**Background**
A consumer brand sells low-priced flying toys and gadgets, and has them made under contract. It needs a compact foldable camera quadcopter for beginners who carry it in a bag and fly it indoors or in calm, dry air. Price decides the sale.

**Goals**
- Fly for 12 minutes on a 3.7 V supply, drawing about 26 W in a hover.
- Weigh 170 g, and in no case reach the 250 g regulatory limit.
- Fold by hand, without tools, into a case of 210 x 160 x 70 mm, propellers included. What unfolds must stay open in flight.
- Film from level to straight down, and cross that range within 3 seconds.
- Hold its place over a floor with hands off the sticks.
- Notice obstacles ahead, behind, to both sides and above.
- Show at dusk which way it faces.

**Constraints**
- 100,000 a year, as a cheap product.
- Any foot takes 10 N in a hard landing.
- Standing ready for take-off, the underside clears the floor by 7 mm.
- It works with the brand's 2.4 GHz handset at 80 m, and sends pictures to a phone at 25 m, in the open.
- The battery comes out by hand and charges from a 5 V USB source within 3 hours.
- One button turns the aircraft off and stops the rotors, even if the processor hangs.
- The owner can change a propeller with a small screwdriver.

The maker is a contract manufacturer of toys and small electronics. It has a toolroom, presses, moulding, machining, painting, printing, board assembly and final assembly lines, and buys castings, springs, rubber, motors, cells, optics, plating, packaging and fasteners from regional suppliers.

---

**What the aircraft has to lift and survive**

My mass sum is 79 g for the airframe with its boards, 34 for the arms, 6 for the legs, 24 for the rotors, 5 for the camera head and 47 for the battery: 195 g. That is over the 170 g wanted, so I size for 195 g. Each rotor lifts 0.195 x 9.81 / 4 = 0.48 N in a hover. The worst structural load is 10 N on one foot.

Twelve minutes at 26 W takes 5.2 Wh. A 1,800 mAh cell holds 1.8 x 3.7 = 6.7 Wh; one of 1,200 mAh holds 4.4 and fails.

**Large propellers on arms that fold backward**

Hover power falls as the propeller grows. I choose two blades of 105 mm. At 75 mm the same lift would take 105/75 = 1.4 times the power. Open, the front and rear rotors stand 118 mm apart, so 105 leaves 13 mm between discs.

The open outline is about 223 x 239 mm. All four arms turn on vertical pivots and fold rearward. Front arms folded forward would put their motors at x = 80 mm. To stay within the case's 160 mm width, their blades could slant no more than 55 degrees and would reach x = 80 + 52.5 x cos 55° = 110. With the rear blades ending at about -112, that is 222 mm, over the case's 210. Folded rearward, with the rear blades slanted across the tail, it measures about 189 x 140 mm.

The rear discs reach over the deck, where a level blade would pass only about 1 mm above it. The rear motors lean 3 degrees outward about the bell's outer edge, which lifts the inner tips by (9.25 + 52.5) x sin 3° = 3.2 mm.

**Motors without gears**

A 1503 outrunner of 4,000 rpm/V gives 2.4 mN m per ampere. I estimate a hover at 9,100 rpm and 2.1 A: 5.0 mN m, against 5.3 rated and 9.6 peak. Those 6% in hand rest on an estimate, so the motor's heating in a long hover has to be tested. With 0.25 ohm in motor and bridge, each needs 9,100/4,000 + 2.1 x 0.25 = 2.8 V, so four take 23.5 W. That leaves 2.5 W for the electronics. Two 2 x 5 mm ball bearings carry each shaft.

The propellers are PA6, which bends in a knock where ABS would crack sooner. Flats drive each one, an M1.6 screw holds it, and a pressed cap covers the screw. Two notches under the cap let a screwdriver lift it.

**A click that holds an arm open**

A screw clamp would need a tool, or a knob on every arm. Instead a spring presses an acetal ridge into notches in the arm's root, at the folded and open ends only. The notches lie 3 degrees past the stops, so the arm is pressed against its stop without play.

The spring's rate is 79,300 x 0.7⁴ / (8 x 7.5³ x 2.5) = 2.26 N/mm, and it is squeezed from 9 to 4.6 mm: 9.9 N. The ridge then holds 9.9 x tan 30° x 6.1 = 35 mN m before friction, against a motor's peak reaction of 9.6. The same spring keeps the arm seated. Full lift of about 0.77 N at 38 mm tips it with 29 mN m, and 9.9 N at the hub's 4.3 mm edge resists with 43.

A landing loads the front arm hardest. Its root is a tongue 10 wide and 3.5 thick, with a 3 x 1 groove below for the motor leads. The foot's outer edge is 63 mm from the knuckle's rim: 10 x 63 / 16.3 mm³ = 39 MPa. ABS yields a little above that, so this is the section to test first. Gussets stiffen the beam behind it.

**Legs that disappear**

The folded aircraft is 63.2 mm high from belly feet to top port. Fixed legs reaching 9.5 mm lower would make it 72.7, over the case's 70, so the legs fold against the arms.

The front legs snap into place at both ends. The rear legs turn on a moulded axle with an O-ring for friction, and stop 15 degrees past plumb. The ground then pushes them onto the stop, and the ring carries none of the landing.

**Eyes, lamps and the turret**

The front camera and a 2 g servo share one tilting head. Even if all 5 g sat at its farthest corner, 14 mm out, it would need 0.7 mN m; the servo gives 8. At 40 degrees a second, 90 degrees takes 2.3 s. A second camera in the belly watches the floor to hold position.

Obstacle sensing needs an upward view, so I put all of it on the back: one board with infrared emitters behind four side ports and one top port, and one receiver. Separate sensors round the hull would need a board and leads each. The side ports' axes are 52 mm up, above the rotor hubs at up to 49. The power button's switch stands on the same board, behind the receiver. A black collar round the button keeps the emitters' light out of the infrared window, and the button's top stays just below the receiver's view. Two white lamps in pods mark the front.

**A battery that slides out of the tail**

The pouch cell lies in a welded ABS case under the hull's floor. A latch tongue, 12 wide and 1.5 thick, hangs below the case. Pressing its tip, 23 mm from the root, frees the 1 mm bite with about 5 N. Rails lead the pack to a blade plug, and the belly's bulkhead takes the push, so the soldered joints do not. A protection and charging board sits in the pack.

**Shells for 100,000 a year**

At this volume moulding suits nearly every plastic piece. ABS is cheap, tough and easy to colour; lenses and infrared windows are PC. The hull splits level at z = 25.5 mm, at the top of the front arms' slots, so both shells open straight. Main walls are about 1.1 to 1.2 mm, with 1 degree of draft on walls and 0.6 on bosses. Front arms and front legs fit both sides from one tool. Rear arms, rear legs and shoulder covers are handed and cost a tool each side.

Motors, servo, cameras, cell, switch, springs, O-rings and the 47 screws are bought. Most screws are 1.7 mm thread-forming.

**Wires round the pivots**

Three leads from each motor run inside the arm and round the hub. At 5.9 mm radius, a front arm's 120 degrees pays out 12.4 mm, which lies in the hull as a loose bight. The camera's flex and servo leads loop behind the head. Two wire aerials stand in the plastic shoulders, clear of the boards. The button holds all four motor controllers in reset without the processor.

**Building and mending it**

The belly, with video board and camera head, goes onto the lower shell first. Then come the arms, already wired and with their rear legs, the detents and springs, the main board, the nose, and the upper shell with its turret. Shoulder covers, front legs and propellers follow. The battery goes in last. The hull opens again by its screws; the battery case is welded shut.

**Check against the brief**

- Folded size: met, about 189 x 140 x 63 mm, once the blades are turned by hand to lie slanted.
- Mass: 170 g missed, at an estimated 195; under 250 g met. A cell of just 5.2 Wh would save only about 8 of the 25 g, and the walls are thin already, so I ask the buyer: may it weigh 195 g?
- 26 W and 12 minutes: to be tested. At 26 W the cell lasts 15 minutes, but at the 9 A that the supply rail allows for a hover it lasts 1.8/9 h = 12 minutes with nothing left. That would be 33 W; if the measured draw comes near it, the aircraft needs a larger cell or more efficient propellers.
- 3.7 V supply: met, by a single 3.7 V cell.
- Folding by hand, staying open: met on paper at the click. An arm left between clicks has only about 25 mN m of friction, so the owner must open it fully.
- Camera range and time: met, 5 degrees above level to straight down, 2.3 s for the 90 against 3 allowed.
- Position hold and obstacle sensing: all five directions are covered; performance to be tested.
- Lamps: fitted; visibility at dusk to be tested.
- 10 N on a foot: to be tested, with little margin in the front tongue. If it yields, the tongue must be thicker or of a stronger plastic.
- Floor clearance: met, 8.8 mm at the rear legs and 9.5 at the front, where 7 is asked.
- Radio and video range: to be tested.
- Battery by hand: no tool is needed and the latch gives at about 5 N, but the pull that parts the blade plug isn't worked out and must be measured. Charging at 0.8 A takes 2.25 h plus the taper: to be tested.
- Off button: provided for in the circuit, to be tested. Only pulling the battery isolates everything. On the deck, the button would bring a finger within about 17 mm of the turning rear blades. It therefore stands on top of the turret, about 11 mm above them and 29 mm away in plan. A hand must still come down to it from above. That hazard stays open: trials with beginners must show whether it needs blade guards, which aren't in the model.
- Propeller change: to be tested. One small screwdriver must suit both the notches and the screw's cross recess. Liquid thread lock would have to be renewed at each change, so the screw carries a dry locking patch instead. A patch wears, so each spare propeller comes with a new screw, at a small extra cost.
- Calm, dry use: accepted without seals. Full throttle lifts an estimated 1.6 times the weight on a full cell and 1.4 on one half spent, a small reserve in wind.
- 100,000 a year: suited by the processes. Price: not costed yet, though it decides the sale.

I won't release the design until the buyer has accepted the weight, the price is worked out and the open tests are passed.

design.py (build123d, millimetres) builds the pieces and their assembly, and ends with product, the parts list, where each made piece names the folder of its shop programs. Its other words: bodies: what moves as one, the first standing still; joins: how the copies of a body hold; joints: a tree, each at 0 in the pose drawn; after: joints that move first; holds_by: the pair that keeps a setting, or hand, or load; lifted: off the floor for this move; stops: copies that meet at the end of a range; followers: pushed along until they touch; springs: their two ends; cables: drawn only; order: each copy with the way it comes from, and how far; show: about six seconds of the product at work; comes_out: pulls right out; limbs: a latch, tab or flap that bends as part of its piece; yearly: how many are made in a year; spec: the ratings, loads, sizes and flows of such a product; drives: what moves each axis; tools: tool points with their payload; balances: it walks, flies, swims or balances. Part 1 of 3:

FILE: design.py
import math
from functools import cache

from build123d import *


# A folding camera quadcopter. Sizes are in the airframe's frame: x forward from the
# turret's axis, y to the left, z up from the belly's feet. Right-hand pieces are drawn.

# ---- Mouldings and their screws
WALL, ROOF, THIN = 1.2, 1.1, 1.0  # load-bearing shells; the upper shell; small mouldings
DRAFT, FINE_DRAFT = 1.0, 0.6  # walls; bosses and ribs
SCREW_D, PILOT_D, CLEAR_D, BOSS_D = 1.7, 1.4, 1.9, 3.8  # thread-forming screws
WELL_D, POST_D = 4.1, 6.4  # a sunk screw head and the post round it
SEAT = 1.3  # plastic under a sunk head
SPIGOT_GRIP, RIB_GRIP = 0.08, 0.2  # on the diameter: how tight a pressed spigot is, and the crush ribs on it

# ---- Hull
TAIL_X, FRONT_X = -73, 60
FLOOR_Z, SEAM_Z, KEEL_Z = 18.5, 25.5, 15.5  # underside, seam of the shells, underside of knuckles and sponsons
CROWN = 1.5
HULL = [  # x, half width, top, half width of the deck, height of the shoulder, tuck of the bilge
    (-74, 13, 38.5, 8, 34.5, 1.5),
    (-71, 17.5, 41.6, 11, 35.5, 1.5),
    (-66, 20.3, 44.6, 13.5, 36.5, 1.5),
    (-57, 22.4, 45.5, 16, 37.5, 1.5),
    (-42, 24.2, 45.6, 18, 37.5, 1.5),
    (-20, 24.5, 45.4, 18.5, 37, 1.5),
    (0, 24.5, 45.1, 19, 37, 1.5),
    (20, 24.5, 44.4, 19.5, 37, 1.5),
    (34, 25, 43.3, 20, 36.5, 2),
    (46, 28, 42, 20, 35, 5),
    (55, 30.7, 40.7, 20, 33.5, 9),
    (61, 31, 39.8, 20, 33, 10),
]
BROW_STEP = (57, 40.5, 37.8)  # the chamfer down to the nose: its start in x, its top and its foot
SPONSON = (-30.5, -14.5, 31, 37)  # from x, to x, half width, top
SPONSON_SCREW, TAIL_SCREW = (-22.5, 25.3), (-66, 0)
TIE_Y = (23.7, 25)  # the hull's wall runs on through each sponson, and braces its screw
BLISTER = (-21, 25.6, 5, 1.7)  # on the sponson: x, y, radius, height
BADGE = (53.5, 23, 7.5)  # the ring on each shoulder: x, y, diameter
RECESS_X, RECESS_Y, RECESS_Z = 53.5, 12.6, 28.5  # the camera's recess
LOCATORS = (-8, 22)  # fingers that line the shells up
HATCH = (13, 37, 9.5)  # way to the belly for the battery plug and the leads: from x, to x, half width
HAND_MARKS, MARK_D = [(46.5, -42.5), (-42, 29)], 1.4  # a dot under each corner that takes a clockwise propeller

# ---- Arm folds
FRONT_PIVOT, REAR_PIVOT = (46.5, -37), (-55, -32)
FRONT_FOLDED, REAR_FOLDED = 180, 163  # heading of the folded right arms
FRONT_SWING, REAR_SWING = 120, 108
LEFT_FRONT_OPEN, LEFT_REAR_OPEN = 84, 108
KNUCKLE_R, KNUCKLE_INNER_Y = 9.3, 21.3
SLOT_Z, TONGUE_T = 21.7, 3.5
LEAD_GROOVE, GUSSET = (3, 1), (17, 2.3)  # in the tongue: width, depth; in the beam behind it: to x, half the gap
NECK = (38.9, 53.9, 31.5)  # knuckle to hull: from x, to x, outer y
DOME = (42, -19, -16, 55)  # the knuckle's crown: centre and radius
BARREL_R, BARREL_TOP, CAP_TOP = 8.3, 36.6, 38.2  # the rear arm's root and the cap over it
ROOT_R, ROOT_BORE_R, SKIRT_R, ROOT_FOOT, ROOT_TOP = 7.9, 6.8, 6.6, 19.9, 30.2
WEB_Z, WEB_TOP, HUB_D, PIVOT_PLAY = 24.25, 25.35, 8.8, 0.2
STEM_D, PRONG = 4.4, (4.3, 6.1, 3.6)  # the detent slides on a stem and two prongs: from radius, to radius, width
DETENT_R, DETENT_Z, DETENT_T, RIDGE_Z = 6.1, 26.4, 1.4, 25.6  # with its ridge home in a notch
PLATE_R, SPRING_COLLAR, LEAD_IN = 6.55, 1, 0.5  # the detent's rim and the collar that centres its spring; chamfers on what enters blind
TRACK_Z, NOTCH_Z, FLANK, OVERRUN = 26.2, 25.5, 30, 3  # the end notches lie this far past the stops
SPRING_D, SPRING_WIRE, SPRING_TURNS, SPRING_FREE, SPRING_SEAT = 8.2, 0.7, 4.5, 9, 32.6
GUIDE, GUIDE_CHEEK = (66, 122), 16  # bearings of the rear wire guide, whose cheeks are the stops
HAUNCH = (-59, -45, 20.6, 16.1)  # under the rear pivot's shelf: from x, to x, inner y, underside
FRAMES = [(-60, 25, 30), (-50, 23, 30), (-12, 21.1, 30), (10, 21.1, 30), (40, 23, 31), (47.5, 24, 37)]  # ribs across the floor: x, top, half length
FLOOR_HOLES = [(-41, -14, 16), (-10, 8, 16)]  # over the battery: from x, to x, half width
POD_BOX = (-46.3, -31, 32, 33)  # the aerial box ahead of the rear pivot: from x, to x, half width, top
BOX_SCREW, AERIAL_X = (-37, -29.6), -42.5
CHEEK = [(-62, -21.9), (-55, -23.3), (-46, -24.4), (-30, -24.9)]  # the hull's face behind the rear pivot

# ---- Arms and legs
ARM, BEAM_W, BEAM_TOP = 34, 10, 31
CUFF_X, CUFF_STEP = 17.7, 0.3  # the step round the beam, ahead of the cup
REAR_CANT = 3  # the rear motors lean outward, so that their blades pass 4.5 over the deck
CUP_R, CUP_TOP, DECK_Z = 10.7, 32.5, 30.5
ARM_WALL, DECK_T, COVER_T = 1.1, 1.4, 1.1
COVER_SCREWS = [(19, 0), (ARM + 6, 0)]
LEAD_SLOT = (ARM - 7.8, ARM - 3.7, 10)  # passes the motor's JST EH plug, 9.5 x 3.8: from x, to x, width
FOOT_Z = -9.5
EAR_X, EAR_Z, EAR_R, EAR_W, PIN_D, PIN_L = ARM + 14, 29, 2.3, 4.5, 2, 8  # the front leg's hinge
PIN_FREE_D, PIN_BORE = 2.2, 2.05  # the coiled pin when free, and its bore in the leg
SNAP_R, SNAP_W = (1.7, 4.2), 5.4  # the ear's two snap ridges: from and to, measured from the pin; width over both
SNAP_LAND, SNAP_FLANK, SNAP_PLAY = 0.6, 35, (0.03, 0.2)  # a ridge's crest and slope; its play in the leg's grooves, across and at the end
LEG_W, LEG_WALL, CRANK_R = 8.6, 1.2, 3
BAR_TOP, BAR_BOTTOM = (16.3, 13.6), (8, 4.8)  # the stowed front leg at its root and at its foot
PAD_D, PAD_T = 8, 1.5
HIP_Z, HIP_R, HIP_Y, HIP_TOP, SHANK_T = 23.5, 4.2, 10.8, 30.4, 4.4  # the rear leg's hinge
AXLE_D, AXLE_L, RETAINER = 5.4, 4.1, (2, 7, 0.5)  # the leg's axle, its length within the cup, and the washer behind it
DRIVER_HOLE = 3.6  # in the cup's far wall, for the axle's screw
O_RING, HIP_GAP = (5.5, 1.5), 1.2  # the leg's friction ring and the room that it is squeezed into
KNEE, TOE = (-6.5, 16), (-2.8, 3.6)  # the rear leg's shoulder (x, z) and its foot (from x, to x)
LEG_SWING, SPLAY = 90, 15  # a rear leg goes on past plumb, so that a landing presses it on its stop

# ---- Motors and propellers (z from the motor's mounting face)
BELL_D, BELL_FOOT, BELL_RIM, BELL_TOP = 18.5, 2.2, 8.8, 9.7
STATOR_D, STATOR_Z, STATOR_H, TEETH, MAGNETS = 15, 4, 3, 9, 12
BASE_T, TUBE_D, TUBE_TOP, MOUNT_R = 1.8, 6.2, 7.8, 4.5  # M1.6 on a 9 mm circle
SHAFT_D, BEARING_D, BEARING_W = 2, 5, 2  # MR52 bearings
STUB_D, STUB_FLATS, STUB_TOP = 3.4, 2.6, 12.2
PROP_HUB_D, PROP_FOOT, PROP_SEAT, PROP_TOP, CAP_H, CAP_BORE = 7.8, 9.9, 13.3, 15.8, 2, 5.4
PRY_NOTCH, CAP_GRIP, MARK_R = (2.2, 0.7), 0.02, 9  # in the hub under the cap's rim; how tight the cap is between its ribs; the dot on a clockwise blade
BLADE_Z, CONING = 13.8, 2.3
BLADE = [  # radius, chord, thickness, angle
    (2.9, 4.2, 2, 24), (7, 6.6, 1.7, 28), (13, 11.4, 1.4, 28), (20, 14.2, 1.25, 24), (28, 15, 1.15, 21),
    (36, 14.2, 1.1, 18.5), (43, 11.6, 1.05, 16.5), (48, 8.2, 1, 15), (51, 4.8, 0.95, 14), (52.5, 2, 0.9, 13.5),
]
PROP_HEADING = {"front right": 21, "front left": 2, "rear right": 68, "rear left": 34}

# ---- Nose and lamps
POD_Y, POD_Z, POD_R, POD_FACE_X, POD_RAKE = 21, 26.5, 7.7, 76, 10
POD_ROOT = (21.2, 27.9, 9.8)  # y, z, radius
POD_RINGS = [(6.7, 74.2), (5.7, 73.1), (4.7, 72)]  # radius and floor of each step
BROW = [(FRONT_X, 37.3), (66.8, 35.7), (68.9, 34), (70.6, 28.7), (FRONT_X, RECESS_Z)]
LAMP_SEAT_D, LENS_X, REFLECTOR_X, LAMP_BOARD_D = 12.6, 71, 67, 12
NOSE_SCREW = (49.3, 7)

# ---- Turret
TURRET = [(21, 7.5, 5), (9.5, 15.5, 9), (-9.5, 15.5, 5), (-19.5, 7.5, 5)]  # half of its plan: x, y, corner radius
TURRET_Z, TURRET_RIM, TURRET_EAVE, TURRET_TOP, TURRET_BEVEL = 43.6, 44.7, 57, 60.8, 4.2
PORT_Z, PORT_D, PORT_BORE, PORT_OUT, PORT_DEPTH = 52, 9.4, 6.2, 4.6, 2.4
NUB_X, NUB_D, NUB_H, SNIFFER = 11.5, 5.2, 2.4, (5, 46.6, 1.6)  # top port; small front hole: y, z, diameter
RECEIVER, GUIDE_D, GUIDE_H = (2, 5), 4.4, 2.2  # the light guide stands aside, and looks past the top port
SHAFT, GUIDE_FOOT, DIMPLE = (8.8, 6), 54.6, 1.3  # the light-tight shaft round the 5 x 4 x 4 receiver; the guide's foot and its cone
TURRET_SCREWS, TURRET_BOARD_Z = [(-8, 7), (8, -7)], 49.2
TURRET_HOLE = (-7.5, 1, 11.8, 3.8)  # passes the lead's 9-way JST SH plug, 11 x 2.8: x, y, length, width

# ---- Power button, on the turret: above the rear blades, and below the light guide's view
BUTTON_AT, BUTTON_D, BUTTON_TOP, BUTTON_COLLAR_D, BUTTON_FLANGE_Z, BUTTON_TRAVEL = (-8.5, 0), 6, 61.6, 8.4, 58.2, 0.25
SWITCH_W, SWITCH_H, PLUNGER_D, PLUNGER_H, BUTTON_FLOAT = 6, 3.5, 3.4, 6.5, 0.4

# ---- Belly
BELLY = (-41, 53, 20.3, 3.8)  # from x, to x, half width, underside
FEET, FOOT_Y = [(-37.6, -22.6), (-4, 7)], (13.2, 19.4)
BELLY_SCREWS, BELLY_SEAT = [(-33.5, 21.9), (27.4, 16.5)], 7
BULKHEAD_X, DOWN_CAMERA = 26.4, (42, 9.5)
SIDE_VENT, VENT_PANEL = (43.5, 46, 7.5), (39, 0.25)  # from x, to x, sill; the sunk panel behind it: from x, depth
RAIL_Y, CENTRING_X, PACK_PLAY = 12.4, 16, 0.1  # rails and ribs lead the pack to its plug
BAY_HOLES, KEEL_X = [(-14, 2, 10.5), (6, 22, 10.5)], -17.5  # air for the pack: from x, to x, half width; the front of the latch's channel

# ---- Camera head (from its tilt axis) and bracket
TILT_AT, TILT_NOW, TILT_RANGE = (61, 0, 11.7), 5, (-5, 90)  # degrees below level
HEAD_Y, HEAD_Z, HEAD_FACE, HEAD_BACK = 12, (-4.5, 10), 10.2, -4.3
FACEPLATE, LENS_D = (20, 10.6), 5
CAMERA_W, CAMERA_T, CAMERA_LENS = 8.5, 3.6, 1.7
SERVO = (6.2, (-4.6, 10.6), (-3.3, 8.7))  # thickness, y and z
HORN_D, HORN_FLATS, HORN_END, HORN_GRIP, TRUNNION_D = 3, 2.2, 13.9, 0.05, 3.6
HEAD_SCREW, BRACKET_SCREW = (-6.7, 5.5), (48.2, 15.8)
HEAD_WAY, CABLE_WAY = (-7.6, 3.6), (9.9, 13.5)  # the leads' way, open to the seams: from y, to y; in the bracket from z, to z
CHEEK_R, CHEEK_Y, BRACKET_Y, BRACKET_X = 4.5, (12.3, 15.2), 17, 56.5

# ---- Battery
PACK = (-54, 24, 18.5, 5.2, 18.3)  # from x, to x, half width, bottom, top
PACK_SEAM, GRIP_Y = 12, 20.1
CELL = (-38.4, 56, 34, 9, 6.25)  # rear end, length, width, thickness, underside
LATCH_ROOT, LATCH_TIP, LATCH_W, LATCH_T, LATCH_Z = -26, -49, 12, 1.5, 2.3  # the tongue under the pack's closed floor
BARB_X, BARB_H, LATCH_LIFT, LATCH_STOP_Z = -38.3, 1.2, 6.1, 6.9  # it bites 1 deep, lets go at 5 N, and is stopped by the floor
PLUG_W, PLUG_H, BLADE_Y, PLUG_PLAY = 12, 6, 3, 0.15
USB_PORT, CHARGE_LAMP = (8.4, 3.1), (-6.3, 1.6)  # micro-USB: width, height; y, diameter
WELD_RIDGE, FLASH_TRAP = (0.5, 0.3), (0.25, 0.35)  # on the lid's rim as moulded: width, height

# ---- Boards: from x, to x, half width, underside, thickness
MAIN_BOARD, MAIN_SCREWS = (-49, 27, 18.5, 25.2, 1), [(-44.5, 14), (22.5, 14)]
GROMMET_D, GROMMET_NECK, GROMMET_LIP, SQUEEZED_LIP, SHOULDER_D = 5, 3.6, 1, 0.8, 2.4
VIDEO_BOARD, VIDEO_SCREW = (30.5, 49.5, 17.5, 8.7, 0.8), (33.5, 14.4)
PACK_BOARD, PACK_PEG = (-52.7, -38.9, 17, 9.4, 0.8), (-50, 14.3)
SMALL_BOARD_T, BAROMETER = 0.8, (-5, -8.6)
FOAM, CELL_PAD = (7, 7, 2), (30, 16, 3)  # length, width, thickness
COLLAR_HOLE = 4  # round the barometer
MOTOR_SOCKETS = {"front right": (8, -15.3), "front left": (8, 15.3), "rear right": (-30, -15.3), "rear left": (-30, 15.3)}
MAIN_SOCKETS = {"battery": (23.8, 0), "right lamp": (16.5, -15.3), "left lamp": (16.5, 15.3), "servo": (-1.1, -15.3), "video": (-1.5, 15.3), "turret": (-11.4, 14.5), "aerial": (-21.5, -15.3)}
VIDEO_SOCKETS = {"link": (45.4, -13.2), "front camera": (36.5, 0), "module": (41.2, -3.8), "aerial": (45.2, -7.8)}
TURRET_SOCKET, LAMP_PADS, POLE_PITCH = (-8.7, -6), -2.5, 6
PACK_PADS, CELL_TABS, PACK_LEADS = -41.3, POLE_PITCH / 2, 12.2  # x; y of the cell's tabs and of the leads

PITCH, ROLL, LIFT = 5.6, 2.75, 2.37


# ================================================================ Sketches and drafted features

def outline(corners):
    """A flat face through corners (x, y) or (x, y, radius)."""
    face = Face(Wire.make_polygon([c[:2] for c in corners]))
    for x, y, radius in (c for c in corners if len(c) > 2):
        face = face.fillet_2d(radius, [face.vertices().sort_by_distance((x, y, 0))[0]])
    return face if face.normal_at().Z > 0 else -face


def shrunk(corners, by):
    """The same corners with every side moved inward."""
    points = [Vector(*c[:2]) for c in corners]
    turn = math.copysign(1, sum(a.cross(b).Z for a, b in zip(points, points[1:] + points[:1])))
    out = []
    for k, corner in enumerate(corners):
        a, b = (points[k] - points[k - 1]).normalized(), (points[(k + 1) % len(points)] - points[k]).normalized()
        p = points[k] + Vector(-a.Y - b.Y, a.X + b.X) * (turn * by / (1 + a.dot(b)))
        out.append((p.X, p.Y, *(max(r - by * math.copysign(1, turn * a.cross(b).Z), 0.4) for r in corner[2:])))
    return out


def rect(x0, x1, y0, y1, radius=None):
    return [(x, y, radius) if radius else (x, y) for x, y in ((x0, y0), (x1, y0), (x1, y1), (x0, y1))]


def centred(at, length, width, radius=None):
    return rect(at[0] - length / 2, at[0] + length / 2, at[1] - width / 2, at[1] + width / 2, radius)


def polar(radius, angle, about=(0, 0)):
    return about[0] + radius * math.cos(math.radians(angle)), about[1] + radius * math.sin(math.radians(angle))


def sector(radius, start, end, about=(0, 0)):
    """Corners of a fan that covers this radius between two bearings."""
    return [about, *(polar(1.2 * radius, start + (end - start) * k / 6, about) for k in range(7))]


def both(*points):
    """Each point and its mirror image across the centre line."""
    return [(x, side * y) for x, y in points for side in (1, -1)]


def pad(corners, wide, narrow, draft=DRAFT, on=Plane.XY, edge=0):
    """An outline drawn from the level `wide` to the level `narrow`, with draft, and a round edge at the narrow end."""
    solid = Solid.extrude(outline(corners), (0, 0, abs(narrow - wide)))
    if draft:
        solid = solid.draft(solid.faces().sort_by(Axis.Z)[1:-1], Plane.XY, draft)
    if edge:
        solid = solid.fillet(edge, solid.faces().sort_by(Axis.Z)[-1].edges())
    return on * Pos(0, 0, wide) * (solid if narrow > wide else solid.mirror(Plane.XY))


def peg(at, d, wide, narrow, draft=FINE_DRAFT, on=Plane.XY, edge=0):
    """A round boss or hole, d across at the level `wide`."""
    high = abs(narrow - wide)
    solid = Solid.make_cone(d / 2, d / 2 - high * math.tan(math.radians(draft)), high) if draft else Solid.make_cylinder(d / 2, high)
    if edge:
        solid = solid.fillet(edge, solid.faces().sort_by(Axis.Z)[-1].edges())
    return on * Pos(*at, wide) * Rot(0 if narrow > wide else 180, 0, 100) * solid


def turned(profile):
    """A profile of corners (radius, z) turned about z."""
    return Solid.revolve(Plane.XZ * outline(profile), 360, Axis.Z)


def turned_cap(radius, high):
    """The top of a ball about the origin."""
    rim = (math.sqrt(radius ** 2 - (radius - high) ** 2), 0, radius - high)
    middle = (Vector(rim) + Vector(0, 0, radius)).normalized() * radius
    edges = [Edge.make_three_point_arc(rim, middle, (0, 0, radius)), Edge.make_line((0, 0, radius), (0, 0, radius - high)), Edge.make_line((0, 0, radius - high), rim)]
    return Solid.revolve(Face(Wire(edges)), 360, Axis.Z)


def ring(at, d, width, z0, z1):
    return peg(at, d, z0, z1, 0) - peg(at, d - 2 * width, z0, z1, 0)


def bore(at, d, mouth, end, lead=0.25, on=Plane.XY, draft=FINE_DRAFT):
    """A cored hole with a lead-in at its mouth."""
    deep = abs(end - mouth)
    hole = turned([(0, -0.01), (d / 2 + lead, -0.01), (d / 2, lead), (d / 2 - deep * math.tan(math.radians(draft)), deep), (0, deep)])
    return on * Pos(*at, mouth) * Rot(0 if end > mouth else 180, 0, 100) * hole


def flatted(d, flats, z0, z1):
    """A round with two flats that face along y."""
    return peg((0, 0), d, z0, z1, 0) & pad(rect(-d, d, -flats / 2, flats / 2), z0, z1, 0)


def crush_ribs(d, z0, z1, count=6):
    """Round ribs on a spigot that is pressed into a bore of diameter d; they taper to the end at z1."""
    rib = turned([(0, 0), (0.4, 0), (0.4, abs(z1 - z0) - 0.6), (0.2, abs(z1 - z0)), (0, abs(z1 - z0))])
    return [Rot(0, 0, a) * Pos((d + RIB_GRIP) / 2 - 0.4, 0, z0) * Rot(0 if z1 > z0 else 180, 0, 180) * rib for a in range(30, 360, 360 // count)]


def paired(*solids):
    """Right-hand features and their left-hand twins."""
    return [*solids, *(s.mirror(Plane.XZ) for s in solids)]


def merged(first, *others):
    return first.fuse(*others)


ACROSS = Plane.XZ  # sketches in x and z; levels run to the right
AHEAD = Plane.YZ  # sketches in y and z; levels run forward


# ================================================================ The hull's skin

def eased(rows, count=36):
    """Rows at even steps, on curves that pass through the given ones and never overshoot them."""
    steps = [math.dist(a[:3], b[:3]) for a, b in zip(rows, rows[1:])]
    rates = [[(v - u) / h for u, v in zip(a, b)] for a, b, h in zip(rows, rows[1:], steps)]
    slopes = [rates[0], *([2 * p * q / (p + q) if p * q > 0 else 0 for p, q in zip(a, b)] for a, b in zip(rates, rates[1:])), rates[-1]]
    for i in range(count):
        s, k = i * sum(steps) / (count - 1), 0
        while k < len(steps) - 1 and s > steps[k]:
            s, k = s - steps[k], k + 1
        t, h = s / steps[k], steps[k]
        yield [(1 + 2 * t) * (1 - t) ** 2 * a + t * (1 - t) ** 2 * h * p + t * t * (3 - 2 * t) * b + t * t * (t - 1) * h * q
               for a, b, p, q in zip(rows[k], rows[k + 1], slopes[k], slopes[k + 1])]


def section(x, rim, shoulder, deck, top):
    """A closed section across x: side, shoulder facet and crowned deck, with soft creases between them."""
    rim, shoulder, deck = (Vector(x, *p) for p in (rim, shoulder, deck))
    half = [rim, shoulder + (rim - shoulder) * 0.3, shoulder, shoulder + (deck - shoulder) * 0.3, deck + (shoulder - deck) * 0.3, deck,
            Vector(x, 0.75 * deck.Y, top + 0.45 * (deck.Z - top)), Vector(x, 0.3 * deck.Y, top)]
    poles = half + [Vector(x, -p.Y, p.Z) for p in reversed(half)]
    spans = len(poles) - 3
    curve = Edge.make_bspline(poles, [0] * 3 + list(range(spans + 1)) + [spans] * 3, 3)
    return Wire([curve, Edge.make_line(poles[-1], poles[0])])


@cache
def hull(side, inset=0.0):
    """The hull above (1) or below (-1) the seam. With an inset it is the room inside, and reaches past the seam."""
    rows, sections, rim = list(eased(HULL)), [], SEAM_Z - side * bool(inset)
    for k, (x, width, top, deck, shoulder, tuck) in enumerate(rows):
        a, b = rows[max(k - 1, 0)], rows[min(k + 1, len(rows) - 1)]
        across, down = (inset * math.hypot(1, (b[i] - a[i]) / (b[0] - a[0])) for i in (1, 2))
        width -= across
        if side > 0:
            sections.append(section(x, (width, rim), (width - 0.3, shoulder - 0.45 * down), (deck - 0.45 * across, top - down - CROWN), top - down))
        else:
            bilge = FLOOR_Z + 0.5 * tuck + 0.4 * inset
            sections.append(section(x, (width, rim), (width - 0.2, bilge), (width - 0.2 - tuck, KEEL_Z + 0.8 * inset), KEEL_Z - 1))
    step_x, step_top, step_foot = BROW_STEP
    if side > 0:
        ends = [(TAIL_X - 0.1, SEAM_Z - 5), (FRONT_X + 0.08, SEAM_Z - 5), (FRONT_X - 0.2, step_foot), (2 * step_x - FRONT_X, 2 * step_top - step_foot), (step_x - 9, 55), (TAIL_X + 0.6, 55)]
    else:
        ends = [(TAIL_X - 0.1, SEAM_Z + 5), (FRONT_X + 0.1, SEAM_Z + 5), (FRONT_X - 0.14, FLOOR_Z), (TAIL_X + 0.14, FLOOR_Z, 2)]
    return Solid.make_loft(sections) & pad(shrunk(ends, inset), -40, 40, 0, ACROSS)


def half_width(x):
    return min(eased(HULL, 200), key=lambda row: abs(row[0] - x))[1]


def knuckle(side, inset=0.0):
    """The front pivot's housing above or below the seam: a round lug and its neck."""
    rim, end = SEAM_Z - side * bool(inset), 45 if side > 0 else KEEL_Z + inset
    lug = peg(FRONT_PIVOT, 2 * (KNUCKLE_R - inset), rim, end, DRAFT, edge=1.2 * (side < 0 and not inset))
    neck = pad(shrunk(rect(*NECK[:2], -NECK[2] - 2 * inset, -KNUCKLE_INNER_Y + 4 * (side > 0)), inset), rim, end)
    if side < 0:
        return lug.fuse(neck)
    dome = Pos(*DOME[:3]) * Rot(0, 90, 0) * Rot(0, 0, 90) * Solid.make_sphere(DOME[3] - inset)
    lug = lug & dome
    if not inset:
        lug = lug.fillet(1.3, lug.faces().filter_by(GeomType.SPHERE)[0].edges())
    return lug.fuse(neck & dome)


def sponson(side, inset=0.0):
    x0, x1, width, top = SPONSON
    plan = shrunk(rect(x0, x1, -width, -KNUCKLE_INNER_Y + 3 * (side > 0), 0.8), inset)
    return pad(plan, SEAM_Z - side * bool(inset), top - inset if side > 0 else KEEL_Z + inset, edge=0 if inset else 0.5)


def turret_plan(inset=0.0):
    return shrunk(TURRET + [(x, -y, r) for x, y, r in reversed(TURRET)], inset)


def turret_hole(grow=0.0):
    return shrunk(centred(TURRET_HOLE[:2], *TURRET_HOLE[2:], 0.8), -grow)


def recess(grow=0.0):
    return pad(rect(RECESS_X - grow, FRONT_X + 9, -RECESS_Y - grow, RECESS_Y + grow), FLOOR_Z - 1, RECESS_Z + 1, FINE_DRAFT)


@cache
def upper_skin(inset=0.0):
    """The upper shell as one solid, or with an inset the room in it."""
    skin = hull(1, inset).fuse(*paired(knuckle(1, inset), sponson(1, inset)))
    return skin - pad(turret_plan(-0.5 - inset), TURRET_Z + 5, TURRET_Z - inset)


@cache
def lower_skin(inset=0.0):
    """The lower shell as one solid, or with an inset the room in it."""
    skin = hull(-1, inset).fuse(*paired(knuckle(-1, inset), sponson(-1, inset)))
    return skin - recess(inset + 0.3 * bool(inset))


def rear_cheek(grow=0.0):
    return pad(shrunk([*CHEEK, (CHEEK[-1][0], -19), (CHEEK[0][0], -19)], -grow), FLOOR_Z, SEAM_Z + grow)


def rear_shelf():
    """The floor's wing under the rear pivot and the aerial box, and the haunch that carries it."""
    x, y = REAR_PIVOT
    wing = [(CHEEK[0][0], -23.5), (x - 4, -25.4), (x, y), (POD_BOX[1] + 1, y), (POD_BOX[1] + 1, -20), (CHEEK[0][0], -20)]
    x0, x1, inner, under = HAUNCH
    plan = [(x0, -inner), (x1, -inner), (x1, y + 1), (x + 4, y - 5), (x0, y - 5)]
    side = [(-inner + 1, FLOOR_Z + 0.5), (-inner + 1, under), (-inner - 4.5, under), (y - 5, FLOOR_Z - 0.1), (y - 5, FLOOR_Z + 0.5)]
    haunch = pad(plan, FLOOR_Z + 0.5, under - 1, 3) & pad(side, x0 - 1, x1 + 1, 0, AHEAD)
    return pad(wing, FLOOR_Z, FLOOR_Z + WALL, 0).fuse(peg(REAR_PIVOT, 2 * BARREL_R, FLOOR_Z, FLOOR_Z + WALL, 0), haunch)


def detent_seat(pivot, folded, swing):
    """Where a right-hand detent stands: its prongs lie along the middle of the arm's swing."""
    return Pos(*pivot) * Rot(0, 0, folded + swing / 2)


FRONT_DETENT = detent_seat(FRONT_PIVOT, FRONT_FOLDED, FRONT_SWING)
REAR_DETENT = detent_seat(REAR_PIVOT, REAR_FOLDED, REAR_SWING)


def detent_guide(top):
    """What hangs from the roof over a pivot: the stem, two prongs, and a cross of ribs that seats and centres the spring. All end in a lead-in."""
    near, far, width = PRONG
    tip, inner = DETENT_Z + 0.05, SPRING_D / 2 - SPRING_WIRE - 0.15
    stem = turned([(0, SEAM_Z), (STEM_D / 2 - 0.35, SEAM_Z), (STEM_D / 2 - 0.05, SEAM_Z + 0.3), (STEM_D / 2 + 0.1, top), (0, top)])
    wedge = [(LEAD_IN - width / 2 + 0.1, tip), (width / 2 - LEAD_IN - 0.1, tip), (width, tip + width / 2 + LEAD_IN), (width, top), (-width, top), (-width, tip + width / 2 + LEAD_IN)]
    prong = pad(rect(near, far, -width / 2, width / 2), top, tip - 1, FINE_DRAFT) & pad(wedge, 0, far + 1, 0, AHEAD)
    cone = turned([(0, ROOT_TOP), (inner - LEAD_IN, ROOT_TOP), (inner + LEAD_IN, ROOT_TOP + 3 * LEAD_IN), (inner + LEAD_IN, top), (0, top)]).rotate(Axis.Z, 45)
    seat = [pad(rect(-x, x, -y, y), top, SPRING_SEAT, FINE_DRAFT) for x, y in ((near + 0.5, 0.55), (0.55, near))]
    pilot = [pad(rect(-x, x, -y, y), top, ROOT_TOP - 1, FINE_DRAFT) & cone for x, y in ((inner, 0.55), (0.55, inner))]
    return stem.fuse(prong, prong.mirror(Plane.YZ), *seat, *pilot)


def vee(apex, top, reach):
    """A V with the detent's flanks, lying along y."""
    half = (top - apex) / math.tan(math.radians(FLANK))
    return pad([(0, apex), (half, top), (-half, top)], -reach, reach, 0, ACROSS)


# ================================================================ Airframe

SHELL_SCREWS = [*both(FRONT_PIVOT, SPONSON_SCREW), TAIL_SCREW]


def sponson_ties(root):
    return paired(pad(rect(*SPONSON[:2], *TIE_Y), root, SEAM_Z, FINE_DRAFT))


def make_upper_shell():
    x, y, radius, high = BLISTER
    ball = (radius ** 2 + high ** 2) / (2 * high)
    blister = Pos(x, -y, SPONSON[3] + high - ball) * turned_cap(ball, high + 0.3)
    bosses = [peg(at, BOSS_D + 0.3, 46, SEAM_Z) for at in (*both(SPONSON_SCREW), TAIL_SCREW)]
    bosses += paired(FRONT_DETENT * detent_guide(37)) + sponson_ties(SPONSON[3])
    rings = [(at, BADGE[2]) for at in both(BADGE[:2])]
    bosses += [peg(at, d + 2.4, 50, 33, 1) - upper_skin(ROOF + 0.2) for at, d in rings]
    with BuildPart() as shell:
        add(upper_skin())
        add(paired(blister))
        add(upper_skin(ROOF).cut(*bosses), mode=Mode.SUBTRACT)
        # A ring on each shoulder; the wall is thicker behind it
        add([ring(at, d, 0.8, 33, 50) - upper_skin(0.2) for at, d in rings], mode=Mode.SUBTRACT)
        # Turret screws and the turret's cable
        add([peg(at, CLEAR_D, 40, 50, 0) for at in TURRET_SCREWS] + [pad(turret_hole(THIN + 0.2), 40, 50, 0)], mode=Mode.SUBTRACT)
        # Ways through the front wall for the nose's tab and the lamp leads
        notches = [rect(-RECESS_Y - 1.7, RECESS_Y + 1.7, SEAM_Z - 1, RECESS_Z + 1.7), *(rect(y - 3, y + 3, SEAM_Z - 1, POD_Z + 3) for y in (POD_Y, -POD_Y))]
        add([pad(n, FRONT_X - 2, FRONT_X + 1, 0, AHEAD) for n in notches], mode=Mode.SUBTRACT)
        add([bore(at, PILOT_D, SEAM_Z, SEAM_Z + 8) for at in SHELL_SCREWS], mode=Mode.SUBTRACT)
    return shell.part


def tongue_slot():
    """All that the front arm's tongue sweeps round its hub: the slot's two ends are the stops, and the pivot's post stands through it."""
    half, reach = BEAM_W / 2 + 0.03, KNUCKLE_R + 1
    first, last = (math.degrees(math.atan2(half, reach)) * way for way in (-1, 1))
    rim = [polar(math.hypot(half, reach), first + (FRONT_SWING + last - first) * k / 8) for k in range(9)]
    swept = pad([(0, -half), *rim, polar(half, FRONT_SWING + 90)], SLOT_Z, SEAM_Z + 1, 0)
    return Pos(*FRONT_PIVOT) * Rot(0, 0, FRONT_FOLDED) * (swept - peg((0, 0), POST_D + WALL, SLOT_Z - 1, SEAM_Z + 2, 0))


def guide_cheeks():
    """The two cheeks between which the rear motor's leads enter the hull."""
    band = ring(REAR_PIVOT, 2 * BARREL_R + 4, BARREL_R + 2 - SKIRT_R, FLOOR_Z + 0.5, WEB_Z - 1.6)
    return [band & pad(sector(12, a, a + GUIDE_CHEEK, REAR_PIVOT), FLOOR_Z, SEAM_Z, 0) for a in (GUIDE[0], GUIDE[1] - GUIDE_CHEEK)]


def make_lower_shell():
    floor, board_boss = FLOOR_Z + WALL, MAIN_BOARD[3] - SQUEEZED_LIP
    inside = [peg(at, POST_D, KEEL_Z + 0.5, SEAM_Z) for at in both(FRONT_PIVOT, SPONSON_SCREW)] + [peg(TAIL_SCREW, POST_D, FLOOR_Z + 0.5, SEAM_Z)]
    inside += [peg(at, HUB_D, KEEL_Z + 0.5, ROOT_FOOT) for at in both(FRONT_PIVOT)] + sponson_ties(KEEL_Z)
    inside += [peg(at, GROMMET_D - 0.4, FLOOR_Z + 0.5, board_boss) for at in both(*MAIN_SCREWS)]
    inside += [peg(at, BOSS_D + 0.2, FLOOR_Z + 0.5, SEAM_Z - 0.8) for at in both(*BELLY_SCREWS)]
    hubs = [peg(at, HUB_D + 0.8, SEAM_Z, ROOT_FOOT - 0.3) for at in both(FRONT_PIVOT)]
    inside += [pad(rect(x - 0.62, x + 0.62, -half, half), KEEL_Z, top, FINE_DRAFT).cut(*hubs) for x, top, half in FRAMES]
    fingers = [pad(rect(x - 0.55, x + 0.55, -half_width(x) + ROOF + 0.05, -half_width(x) + 3.2), FLOOR_Z + 0.5, SEAM_Z + 1.8, FINE_DRAFT) for x in LOCATORS]
    inside += paired(*(pad(rect(x - 0.55, x + 0.55, -26, -half_width(x) + 2), FLOOR_Z + 0.5, SEAM_Z, FINE_DRAFT) for x in LOCATORS))
    with BuildPart() as shell:
        add(lower_skin())
        add(paired(rear_cheek(), rear_shelf()))
        add(lower_skin(WALL).cut(*inside), mode=Mode.SUBTRACT)
        add(paired(*fingers))
        add([peg(at, MARK_D, z + 0.1, z - 0.3, 10) for at, z in zip(HAND_MARKS, (KEEL_Z, FLOOR_Z))])
        # Rear pivots
        add(paired(peg(REAR_PIVOT, POST_D - 0.08, FLOOR_Z + 0.5, SEAM_Z), peg(REAR_PIVOT, HUB_D, FLOOR_Z + 0.5, ROOT_FOOT, 0), *guide_cheeks()))
        wire_way = Pos(*REAR_PIVOT) * Rot(0, 0, sum(GUIDE) / 2) * pad(rect(SKIRT_R - 1, BARREL_R + 4, -1.6, 1.6), SEAM_Z + 1, floor + 0.2)
        aerial_way = pad(rect(AERIAL_X - 0.8, AERIAL_X + 0.8, -26, -22), SEAM_Z + 1, SEAM_Z - 2, 0)
        add(paired(wire_way, aerial_way, tongue_slot()), mode=Mode.SUBTRACT)
        # The recess's wall rises to carry the nose
        wall = pad(rect(RECESS_X - 1.3, FRONT_X - 0.1, -RECESS_Y - 1.3, RECESS_Y + 1.3), SEAM_Z, RECESS_Z, 0) - recess()
        webs = [pad(rect(x, RECESS_X - 0.9, y - 0.7, y + 0.7), FLOOR_Z + 0.5, RECESS_Z, FINE_DRAFT) for x, y in both(NOSE_SCREW)]
        add([wall, *webs, *(peg(at, BOSS_D, FLOOR_Z + 0.5, RECESS_Z) for at in both(NOSE_SCREW))])
        # Screws, the cable hatch and the holes that lighten the floor
        add([peg(at, WELL_D + 0.2, KEEL_Z - 0.1, SEAM_Z - SEAT) for at in SHELL_SCREWS], mode=Mode.SUBTRACT)
        add([peg(at, CLEAR_D, KEEL_Z, SEAM_Z + 1, 0) for at in SHELL_SCREWS] + [peg(at, CLEAR_D, FLOOR_Z - 1, floor + 0.1, 0) for at in both(BOX_SCREW)], mode=Mode.SUBTRACT)
        add([bore(at, PILOT_D, SEAM_Z, floor + 0.6) for at in both(REAR_PIVOT)] + [bore(at, PILOT_D, board_boss, floor, 0.1) for at in both(*MAIN_SCREWS)], mode=Mode.SUBTRACT)
        add([bore(at, PILOT_D, RECESS_Z, RECESS_Z - 5.4) for at in both(NOSE_SCREW)] + [bore(at, PILOT_D, FLOOR_Z, FLOOR_Z + 5.2) for at in both(*BELLY_SCREWS)], mode=Mode.SUBTRACT)
        add([pad(board_plan(hole), FLOOR_Z - 1, floor + 1, 0) for hole in (HATCH, *FLOOR_HOLES)], mode=Mode.SUBTRACT)
    return shell.part


def shoulder_body(inset=0.0):
    """The aerial box and the fairing that rises from it to the rear pivot's cap."""
    _, x1, width, top = POD_BOX
    foot = FLOOR_Z + WALL - bool(inset)
    box = pad(shrunk(rect(REAR_PIVOT[0] + 3, x1, -width, -17, 0.8), inset), foot, top - inset, edge=0 if inset else 0.5)
    fairing = pad(shrunk([(REAR_PIVOT[0] + 2, -width + 0.15), (POD_BOX[0] + 2, -width + 0.15), (x1 - 1, -21), (x1 - 1, -16), (REAR_PIVOT[0] + 2, -16)], inset), foot, CAP_TOP - inset)
    return box.fuse(fairing)


def barrel_room():
    return peg(REAR_PIVOT, 2 * BARREL_R + 1, FLOOR_Z, BARREL_TOP + 0.15, FINE_DRAFT)


@cache
def make_right_shoulder():
    x, y = REAR_PIVOT
    foot = FLOOR_Z + WALL
    room = shoulder_body(THIN + 0.1) - peg(REAR_PIVOT, 2 * BARREL_R + 3.5, CAP_TOP, FLOOR_Z, FINE_DRAFT) - peg(BOX_SCREW, BOSS_D, CAP_TOP, foot)
    with BuildPart() as shoulder:
        add(shoulder_body())
        add([room, barrel_room(), pad(rect(x - 9, x + 4.5, y, 0), FLOOR_Z, BARREL_TOP + 0.15, 0)], mode=Mode.SUBTRACT)
        add([peg(REAR_PIVOT, 2 * BARREL_R - 0.1, BARREL_TOP + 0.15, CAP_TOP, 0, edge=0.5), pad([(x - 7.6, y + 2), (x + 6, y + 2), (x + 6, -18), (x - 6, -18)], BARREL_TOP + 0.15, CAP_TOP, 0)])
        add([hull(1, -0.2), rear_cheek(0.15), pad(rect(x - 9, 0, -20, 0), FLOOR_Z, SEAM_Z + 1, 0)], mode=Mode.SUBTRACT)
        # The boss that closes the pivot and guides the detent, and a lip on which the barrel's top turns
        lip = turned([(BARREL_R - 2.4, CAP_TOP - 1), (BARREL_R - 2.35, BARREL_TOP - 1.4), (BARREL_R - 1.6, BARREL_TOP - 1.4), (BARREL_R - WALL - 0.11, BARREL_TOP - 1.1), (BARREL_R - WALL - 0.09, CAP_TOP - 1)])
        add([peg(REAR_PIVOT, POST_D, CAP_TOP - 0.5, ROOT_TOP), REAR_DETENT * detent_guide(CAP_TOP - 0.5), Pos(x, y) * lip])
        add([peg(REAR_PIVOT, WELL_D + 0.2, CAP_TOP + 0.1, ROOT_TOP + SEAT), peg(REAR_PIVOT, CLEAR_D + 0.15, SEAM_Z - 1, CAP_TOP), bore(BOX_SCREW, PILOT_D, foot, foot + 8)], mode=Mode.SUBTRACT)
    return shoulder.part


def make_left_shoulder():
    with BuildPart() as shoulder:
        add(make_right_shoulder().mirror(Plane.XZ))
    return shoulder.part


def belly_body(inset=0.0):
    x0, x1, width, bottom = BELLY
    plan = [(x0 - 5, -width), (x1, -width, 3), (x1, width, 3), (x0 - 5, width)]
    tub = pad(shrunk(plan, inset), FLOOR_Z + bool(inset), bottom + inset, edge=0 if inset else 1.2)
    feet = [pad(shrunk(rect(a, b, -FOOT_Y[1], -FOOT_Y[0], 2), inset), bottom + 1.5, inset, 4, edge=0 if inset else 0.8) for a, b in FEET]
    keel = pad(shrunk(centred(((x0 - 5 + KEEL_X) / 2, 0), KEEL_X - x0 + 5, LATCH_W + 2 * WALL + 1.4, 2), inset), bottom + 1.5, LATCH_Z - 0.2 - WALL + inset, 3, edge=0 if inset else 0.6)
    return tub.fuse(keel, *paired(*feet))


def side_vents():
    return paired(pad(rect(*SIDE_VENT[:2], -BELLY[2] - 2, 3 - BELLY[2]), FLOOR_Z + 0.1, SIDE_VENT[2]))


def video_pilots():
    # They run through the floor, so that the screws' points stand free
    return [bore(at, PILOT_D, VIDEO_BOARD[3], BELLY[3] - 0.1) for at in both(VIDEO_SCREW)]


def make_belly():
    x0, x1, width, bottom = BELLY
    floor, side = bottom + WALL, PACK[2] + PACK_PLAY
    inside = [pad(rect(BULKHEAD_X, BULKHEAD_X + WALL + 0.2, -width, width), bottom, FLOOR_Z, FINE_DRAFT)]
    inside += [peg(at, d, bottom, top) for at in both(BELLY_SCREWS[1]) for d, top in ((BOSS_D + 0.6, FLOOR_Z), (POST_D - 0.2, BELLY_SEAT + SEAT))]
    inside += [peg(at, BOSS_D, bottom, VIDEO_BOARD[3]) for at in both(VIDEO_SCREW)]
    # Rails carry the pack at its plug's height, and ramped ribs centre it
    inside += paired(pad(rect(x0 - 9, BULKHEAD_X, RAIL_Y - 0.6, RAIL_Y + 0.6), bottom + 0.5, PACK[3] - PACK_PLAY / 4, 0))
    ramp = [(CENTRING_X - 5, side + 0.8), (CENTRING_X, side - 0.08), (CENTRING_X + 1.5, side - 0.08), (CENTRING_X + 2.5, side + 0.8)]
    inside += paired(pad(ramp, bottom + 0.5, PACK_SEAM + 2, FINE_DRAFT))
    with BuildPart() as belly:
        add(belly_body())
        add([peg(at, BOSS_D + 0.4, FLOOR_Z, BELLY_SEAT) for at in both(BELLY_SCREWS[0])])
        add(belly_body(WALL).cut(*inside), mode=Mode.SUBTRACT)
        # The battery's mouth, and notches for its plug, the camera bracket and the side vents
        add(pad([(x0 - 9, -1), (x0 + 0.3, -1), (x0, FLOOR_Z + 1), (x0 - 9, FLOOR_Z + 1)], -30, 30, 0, ACROSS), mode=Mode.SUBTRACT)
        half, sill = PLUG_W / 2 - 1 + PLUG_PLAY, PACK_SEAM - PLUG_H / 2 + 1 - PLUG_PLAY
        funnel = [(half, sill), (half + 0.1, FLOOR_Z - 2), (half + 0.1 + LEAD_IN, FLOOR_Z + 0.1)]
        add(pad(funnel + [(-y, z) for y, z in reversed(funnel)], BULKHEAD_X - 3, BULKHEAD_X + 4, 0, AHEAD), mode=Mode.SUBTRACT)
        add(pad(rect(x1 - 3, x1 + 2, -CHEEK_Y[0] - 0.4, CHEEK_Y[0] + 0.4), FLOOR_Z + 0.1, floor), mode=Mode.SUBTRACT)
        add(side_vents(), mode=Mode.SUBTRACT)
        panel_x, sunk = VENT_PANEL
        add(paired(pad(rect(panel_x, SIDE_VENT[1] + 0.6, -width - 2, sunk - width + (FLOOR_Z - bottom) * math.tan(math.radians(DRAFT))), bottom, FLOOR_Z - 2)), mode=Mode.SUBTRACT)
        # Camera window, vents under the Wi-Fi module and the pack, and the latch's window
        add(bore(DOWN_CAMERA, LENS_D + 0.4, floor, 0, 0.3), mode=Mode.SUBTRACT)
        add([pad(centred((VIDEO_SOCKETS["module"][0], VIDEO_SOCKETS["module"][1] + 3 * k), 12, 1.2, 0.5), 0, floor + 1, 0) for k in range(-2, 3)], mode=Mode.SUBTRACT)
        add([pad(board_plan(hole), 0, floor + 1, 0) for hole in BAY_HOLES], mode=Mode.SUBTRACT)
        add(pad(rect(BARB_X - 0.15, BARB_X + 3.6, 1.2 - LATCH_W / 2, LATCH_W / 2 - 1.2), 0, floor + 1, 0), mode=Mode.SUBTRACT)
        add([peg(at, CLEAR_D + 0.25, FLOOR_Z + 0.1, BELLY_SEAT - 0.1) for at in both(*BELLY_SCREWS)], mode=Mode.SUBTRACT)
        add([peg(at, WELL_D, bottom - 0.1, BELLY_SEAT) for at in both(BELLY_SCREWS[1])] + video_pilots(), mode=Mode.SUBTRACT)
    return belly.part


def plunger_socket():
    return bore((0, 0), PLUNGER_D - SPIGOT_GRIP, BUTTON_FLANGE_Z - WALL, TURRET_BOARD_Z + SMALL_BOARD_T + SWITCH_H + PLUNGER_H, LEAD_IN, draft=0)


def make_button():
    """A cap, pressed on the switch's long plunger before the turret is closed."""
    flange = BUTTON_FLANGE_Z
    with BuildPart() as button:
        add(peg((0, 0), BUTTON_D, flange - 0.1, BUTTON_TOP, FINE_DRAFT, edge=0.5))
        add(peg((0, 0), BUTTON_D + 2.4, flange - WALL, flange, 0))
        add(plunger_socket(), mode=Mode.SUBTRACT)
    return button.part


# ================================================================ Arms: the pivot is the origin, the motor lies along x

def motor_face(cant):
    """The motor's mounting face on the arm's deck."""
    return Pos(ARM + BELL_D / 2, 0, DECK_Z) * Rot(0, cant, 0) * Pos(-BELL_D / 2, 0, 0)


def over_deck(cant, drop=0.0):
    return motor_face(cant) * pad(centred((0, 0), 3 * CUP_R, 3 * CUP_R), -drop, CUP_R, 0)


def arm_body(start, inset=0.0, cant=0):
    """Motor cup, beam and cuff; with an inset, the room in them, open below."""
    foot = FLOOR_Z - bool(inset)
    cup = peg((ARM, 0), 2 * (CUP_R - inset), foot, CUP_TOP, FINE_DRAFT)
    beam = pad(rect(start, ARM, inset - BEAM_W / 2, BEAM_W / 2 - inset), foot, BEAM_TOP - inset, FINE_DRAFT, edge=0 if inset else 0.6)
    if inset:
        return cup.fuse(beam) - (over_deck(cant, DECK_T * inset / ARM_WALL) & peg((ARM, 0), 2 * CUP_R, foot, CUP_TOP + 1, 0))
    return cup.fuse(beam, pad(rect(CUFF_X, ARM, -BEAM_W / 2 - CUFF_STEP, BEAM_W / 2 + CUFF_STEP), foot, BEAM_TOP + CUFF_STEP, FINE_DRAFT))


def arm_room(wall_r, cant=0):
    """The room in an arm behind its end wall, less the cover's bosses."""
    bosses = [peg(at, BOSS_D - 0.2, DECK_Z, FLOOR_Z + COVER_T + 1.4) for at in COVER_SCREWS]
    return arm_body(2, ARM_WALL, cant).cut(peg((0, 0), 2 * (wall_r + THIN) + 0.2, CUP_TOP, FLOOR_Z - 2), *bosses)


def motor_seat(cant=0):
    """The cup's recess, and the holes for the motor's screws, shaft and plug and for the cover's screws."""
    x0, x1, width = LEAD_SLOT
    holes = [peg((ARM, 0), 4.8, DECK_Z - 2, CUP_TOP, 0), pad(rect(x0, x1, -width / 2, width / 2, 0.6), DECK_Z - 2, CUP_TOP, 0)]
    holes += [peg(at, 1.85, DECK_Z - 2, CUP_TOP, 0) for at in both((ARM, MOUNT_R))]
    holes += [bore(at, PILOT_D, FLOOR_Z + COVER_T + 1.4, DECK_Z - DECK_T) for at in COVER_SCREWS]
    return [peg((ARM, 0), BELL_D + 0.7, CUP_TOP + 1, DECK_Z - 1) & over_deck(cant), *holes]


def detent_chamber(radius, top, swing):
    """The bore in an arm's root. Its floor has two notches: the arm clicks only folded and fully open."""
    notch = vee(NOTCH_Z, TRACK_Z + 0.1, DETENT_R + 0.3)
    return [peg((0, 0), 2 * radius, top + 0.1, TRACK_Z), *(Rot(0, 0, swing / 2 - a) * notch for a in (-OVERRUN, swing + OVERRUN))]


def pivot_bore():
    return bore((0, 0), POST_D + PIVOT_PLAY - 0.05, ROOT_FOOT, WEB_TOP + 1, 0.3, draft=0.7)


def ear(inset=0.0):
    """The fin on which the front leg hangs."""
    tip, top = EAR_X + EAR_R + 0.15 - inset, EAR_Z + EAR_R if not inset else EAR_Z - 2.2
    return pad(rect(ARM + CUP_R - 2, tip, inset - EAR_W / 2, EAR_W / 2 - inset), FLOOR_Z - bool(inset), top, FINE_DRAFT)

def snap_ridges(play=0.0, end_play=0.0):
    """About the leg's pin: a blunt ridge on each side of the ear, running to the cup; with play, the grooves for them."""
    root, crest, land = EAR_W / 2 - 0.15, SNAP_W / 2 + play, SNAP_LAND / 2 + play
    foot = land + (crest - root) / math.tan(math.radians(SNAP_FLANK))
    half = [(root, -foot), (crest, -land), (crest, land), (root, foot)]
    return pad(half + [(-y, -z) for y, z in half], -SNAP_R[1], end_play - SNAP_R[0], 0, AHEAD)


def make_front_arm():
    hug, under, (groove_w, groove_h), (gusset_x, gap) = KNUCKLE_R + 0.25, WEB_TOP - TONGUE_T, LEAD_GROOVE, GUSSET
    knuckle_room = turned([(0, FLOOR_Z - 1), (hug + 0.08, FLOOR_Z - 1), (hug, WEB_Z), (hug + 0.1, CUP_TOP), (0, CUP_TOP)]).rotate(Axis.Z, 180)
    rounds = [turned([(0, z), (hug + 0.05, z, 0.45), (hug + 0.1, z + 3 * way), (0, z + 3 * way)]).rotate(Axis.Z, 180) for z, way in ((WEB_TOP, 1), (under, -1))]
    gussets = paired(pad([(hug - 3, gap), (hug + 1.5, gap), (gusset_x, BEAM_W / 2 - ARM_WALL + 0.1), (gusset_x, BEAM_W), (hug - 3, BEAM_W)], BEAM_TOP, FLOOR_Z + COVER_T + 0.3, FINE_DRAFT))
    with BuildPart() as arm:
        add(arm_body(4))
        add(ear() & pad([(ARM, 0), (EAR_X + EAR_R + 0.2, 0), (EAR_X + EAR_R + 0.2, EAR_Z - 4), (EAR_X + EAR_R, EAR_Z + EAR_R, EAR_R - 0.1), (ARM, EAR_Z + EAR_R)], -9, 9, 0, ACROSS))
        add(Pos(EAR_X, 0, EAR_Z) * snap_ridges())
        add([arm_room(hug).cut(*gussets), ear(WALL), knuckle_room], mode=Mode.SUBTRACT)
        # The tongue runs through the knuckle's slot to the root, and must bear 10 N on the foot, which is to be tested; the leads lie in its groove
        add(pad(rect(5, hug + 0.7, -BEAM_W / 2, BEAM_W / 2), under - 0.45, WEB_TOP + 0.45, 0).cut(*rounds))
        add([peg((0, 0), 2 * ROOT_R + 0.1, WEB_Z, ROOT_TOP, DRAFT), peg((0, 0), HUB_D, WEB_TOP, ROOT_FOOT)])
        add(pad(rect(HUB_D / 2 + 0.1, hug + 3, -groove_w / 2 - 0.06, groove_w / 2 + 0.06), FLOOR_Z - 1, under + groove_h, FINE_DRAFT), mode=Mode.SUBTRACT)
        add([*detent_chamber(ROOT_BORE_R, ROOT_TOP, FRONT_SWING), pivot_bore(), *motor_seat()], mode=Mode.SUBTRACT)
        add(peg((EAR_X, EAR_Z), PIN_D, -5, 5, 0, ACROSS), mode=Mode.SUBTRACT)
    return arm.part


def axle_bore():
    return bore((ARM, HIP_Z), AXLE_D + PIVOT_PLAY, -HIP_Y, AXLE_L + 0.5 - HIP_Y, on=ACROSS)


def bearing_pocket():
    """Cores the wall over the leg's bearing, under the motor."""
    return pad(centred((ARM, HIP_Y - AXLE_L + 1.8), AXLE_D, 1.4, 0.5), CUP_TOP, HIP_Z + AXLE_D / 2 + WALL + 0.1, FINE_DRAFT)


@cache
def make_right_rear_arm():
    hip = [(ARM - 4.5, CUP_R - 1.6), (ARM + 4.5, CUP_R - 1.6), (ARM + 4.5, HIP_Y), (ARM - 4.5, HIP_Y)]
    window = sector(BARREL_R + 0.2, GUIDE[0] - REAR_FOLDED - REAR_SWING - 0.2, GUIDE[1] - REAR_FOLDED + 0.2)
    bearing = pad(rect(ARM - AXLE_D / 2 - 1.3, ARM + AXLE_D / 2 + 1.3, HIP_Y - AXLE_L, CUP_R), DECK_Z, FLOOR_Z + COVER_T + 0.1, FINE_DRAFT)
    with BuildPart() as arm:
        add(arm_body(4))
        # The leg's pad and bearing, and the ledge over them that stops the leg both ways
        add(pad(hip, FLOOR_Z, HIP_TOP, 0))
        add(pad(rect(ARM - 4.5, ARM + 4.5, HIP_Y - 0.5, HIP_Y + 3.6, 0.4), HIP_Z + HIP_R + 0.03, HIP_TOP, 0))
        add(arm_room(BARREL_R - 0.5, REAR_CANT) - bearing, mode=Mode.SUBTRACT)
        add([axle_bore(), bearing_pocket(), peg((ARM, HIP_Z), DRIVER_HOLE, CUP_R + 1, CUP_R - 2, 0, ACROSS)], mode=Mode.SUBTRACT)
        add(peg((0, 0), 2 * BARREL_R + 0.5, FLOOR_Z - 1, ROOT_FOOT, 0), mode=Mode.SUBTRACT)
        # The root: leads below its web, the detent above
        add(peg((0, 0), 2 * BARREL_R + 0.2, ROOT_FOOT, BARREL_TOP))
        add(peg((0, 0), 2 * SKIRT_R, ROOT_FOOT - 1, WEB_Z) - peg((0, 0), HUB_D, WEB_TOP, FLOOR_Z), mode=Mode.SUBTRACT)
        add(pad(window, FLOOR_Z, WEB_Z - 1.4, 0) - peg((0, 0), HUB_D + 2, FLOOR_Z, WEB_Z, 0), mode=Mode.SUBTRACT)
        add(pad(rect(HUB_D / 2 + 1, BARREL_R + 3, -2, 2), FLOOR_Z - 1, WEB_Z - 0.5, FINE_DRAFT), mode=Mode.SUBTRACT)
        add(detent_chamber(BARREL_R - WALL, BARREL_TOP, REAR_SWING), mode=Mode.SUBTRACT)
        add([pivot_bore(), *motor_seat(REAR_CANT)], mode=Mode.SUBTRACT)
    return arm.part


def make_left_rear_arm():
    with BuildPart() as arm:
        add(make_right_rear_arm().mirror(Plane.XZ))
    return arm.part


def make_arm_cover():
    gap, top = WALL + 0.05, FLOOR_Z + COVER_T
    with BuildPart() as cover:
        with BuildSketch(Plane.XY.offset(FLOOR_Z)):
            with Locations((ARM, 0)):
                Circle(CUP_R - gap)
            Rectangle(ARM, BEAM_W - 2 * gap, align=(Align.MIN, Align.CENTER))
            Circle(KNUCKLE_R + 1.7, mode=Mode.SUBTRACT)
        extrude(amount=COVER_T)
        # Pockets sink the screw heads
        add([peg(at, WELL_D + 1.3, top - 0.1, top + 1.4, 0) for at in COVER_SCREWS])
        add([peg(at, WELL_D - 0.5, FLOOR_Z - 1, top + 0.3, 0) for at in COVER_SCREWS], mode=Mode.SUBTRACT)
        add([peg(at, CLEAR_D, FLOOR_Z, DECK_Z, 0) for at in COVER_SCREWS], mode=Mode.SUBTRACT)
    return cover.part


def make_detent():
    """A plate with a ridge beneath. The spring presses the ridge into the arm's notches; two prongs keep it from turning."""
    near, _, width = PRONG
    top, hole, collar = DETENT_Z + DETENT_T, STEM_D / 2 + 0.1, SPRING_D / 2 - SPRING_WIRE - 0.1
    with BuildPart() as detent:
        with BuildSketch(Plane.XY.offset(RIDGE_Z)):
            Circle(PLATE_R)
            Circle(hole, mode=Mode.SUBTRACT)
            with PolarLocations(near - 0.05, 2):
                Rectangle(PLATE_R, width + 0.05, align=(Align.MIN, Align.CENTER), mode=Mode.SUBTRACT)
        extrude(amount=top - RIDGE_Z)
        ridge = vee(NOTCH_Z, DETENT_Z + 1, 2 * DETENT_R) & peg((0, 0), 2 * DETENT_R, NOTCH_Z, top, 0)
        add(peg((0, 0), 3 * DETENT_R, NOTCH_Z, DETENT_Z, 0) - ridge, mode=Mode.SUBTRACT)
        add(turned([(hole, top), (collar, top), (collar - 0.15, top + SPRING_COLLAR), (hole + 0.3, top + SPRING_COLLAR), (hole, top + SPRING_COLLAR - 0.4)]))
    return detent.part


LEG_L = EAR_Z - FOOT_Z
LEG_WEB = (EAR_R + 0.2, EAR_R + 0.2 + THIN)
LEG_STOP = EAR_X - ARM - CUP_R + 0.1  # the web's end meets the cup when the leg is down


def make_front_leg():
    """Drawn stowed, about its pin: a cranked channel, open toward the arm."""
    (root_top, foot_top), (root_bottom, foot_bottom) = ((z - EAR_Z for z in pair) for pair in (BAR_TOP, BAR_BOTTOM))
    back = LEG_WEB[1]
    side = [(back + 0.4, LEG_STOP), (-CRANK_R, LEG_STOP, CRANK_R), (-CRANK_R - 0.2, root_top, 0.8), (-LEG_L, foot_top), (-LEG_L, foot_bottom), (-LEG_L + 9, foot_bottom), (back + 0.4, root_bottom, 4)]
    plan = [(-LEG_L, -LEG_W / 2, 2.5), (back + 0.35, -LEG_W / 2, 0.6), (back + 0.35, LEG_W / 2, 0.6), (-LEG_L, LEG_W / 2, 2.5)]
    trough = [(LEG_WEB[0] + 0.22, 9), (-LEG_L + 1, 9), (-LEG_L + 1, foot_bottom + WALL), (-LEG_L + 9, foot_bottom + WALL), (LEG_WEB[0] - 0.1, root_bottom + WALL, 3)]
    with BuildPart() as leg:
        extrude(ACROSS * outline(side), amount=LEG_W, both=True)
        add(merged(pad(plan, root_top, 9, FINE_DRAFT), pad(plan, root_top, foot_bottom - 1, FINE_DRAFT)), mode=Mode.INTERSECT)
        wide, narrow = LEG_W / 2 - LEG_WALL, EAR_W / 2 + 0.3
        half = [(-LEG_L + 1.1, wide, 1.4), (-CRANK_R - 2.5, wide), (-CRANK_R - 1, narrow), (9, narrow)]
        room = pad(half + [(x, -y, *r) for x, y, *r in reversed(half)], 5, foot_bottom, FINE_DRAFT)
        add(room & pad(trough, -9, 9, 0, ACROSS), mode=Mode.SUBTRACT)
        add(peg((0, 0), PIN_BORE, -9, 9, 0, ACROSS), mode=Mode.SUBTRACT)
        # The cheeks spring over the ear's ridges, and click home when the leg is stowed and when it is down
        add([Rot(0, a, 0) * snap_ridges(*SNAP_PLAY) for a in (0, LEG_SWING)], mode=Mode.SUBTRACT)
    return leg.part


def rear_leg_side():
    """A bevel and a corner of the head meet the ledge; between them it is relieved, and swings clear."""
    foot, relieved, splay = FOOT_Z - HIP_Z, HIP_R - 0.45, math.radians(SPLAY)
    bevel = [(HIP_R, HIP_R * (1 - math.sin(splay)) / math.cos(splay)), ((HIP_R - relieved * math.cos(splay)) / math.sin(splay), relieved)]
    return [*bevel, (-relieved, relieved, relieved + 0.1), (-HIP_R - 0.02, -HIP_R - 0.6, 0.4), (KNEE[0], KNEE[1] - HIP_Z, 2), (TOE[0], foot, 1.6), (TOE[1], foot, 1.6), (HIP_R, KNEE[1] - HIP_Z)]


def axle_pilot():
    return bore((0, 0), PILOT_D, HIP_GAP + AXLE_L, WALL - SHANK_T, on=ACROSS)
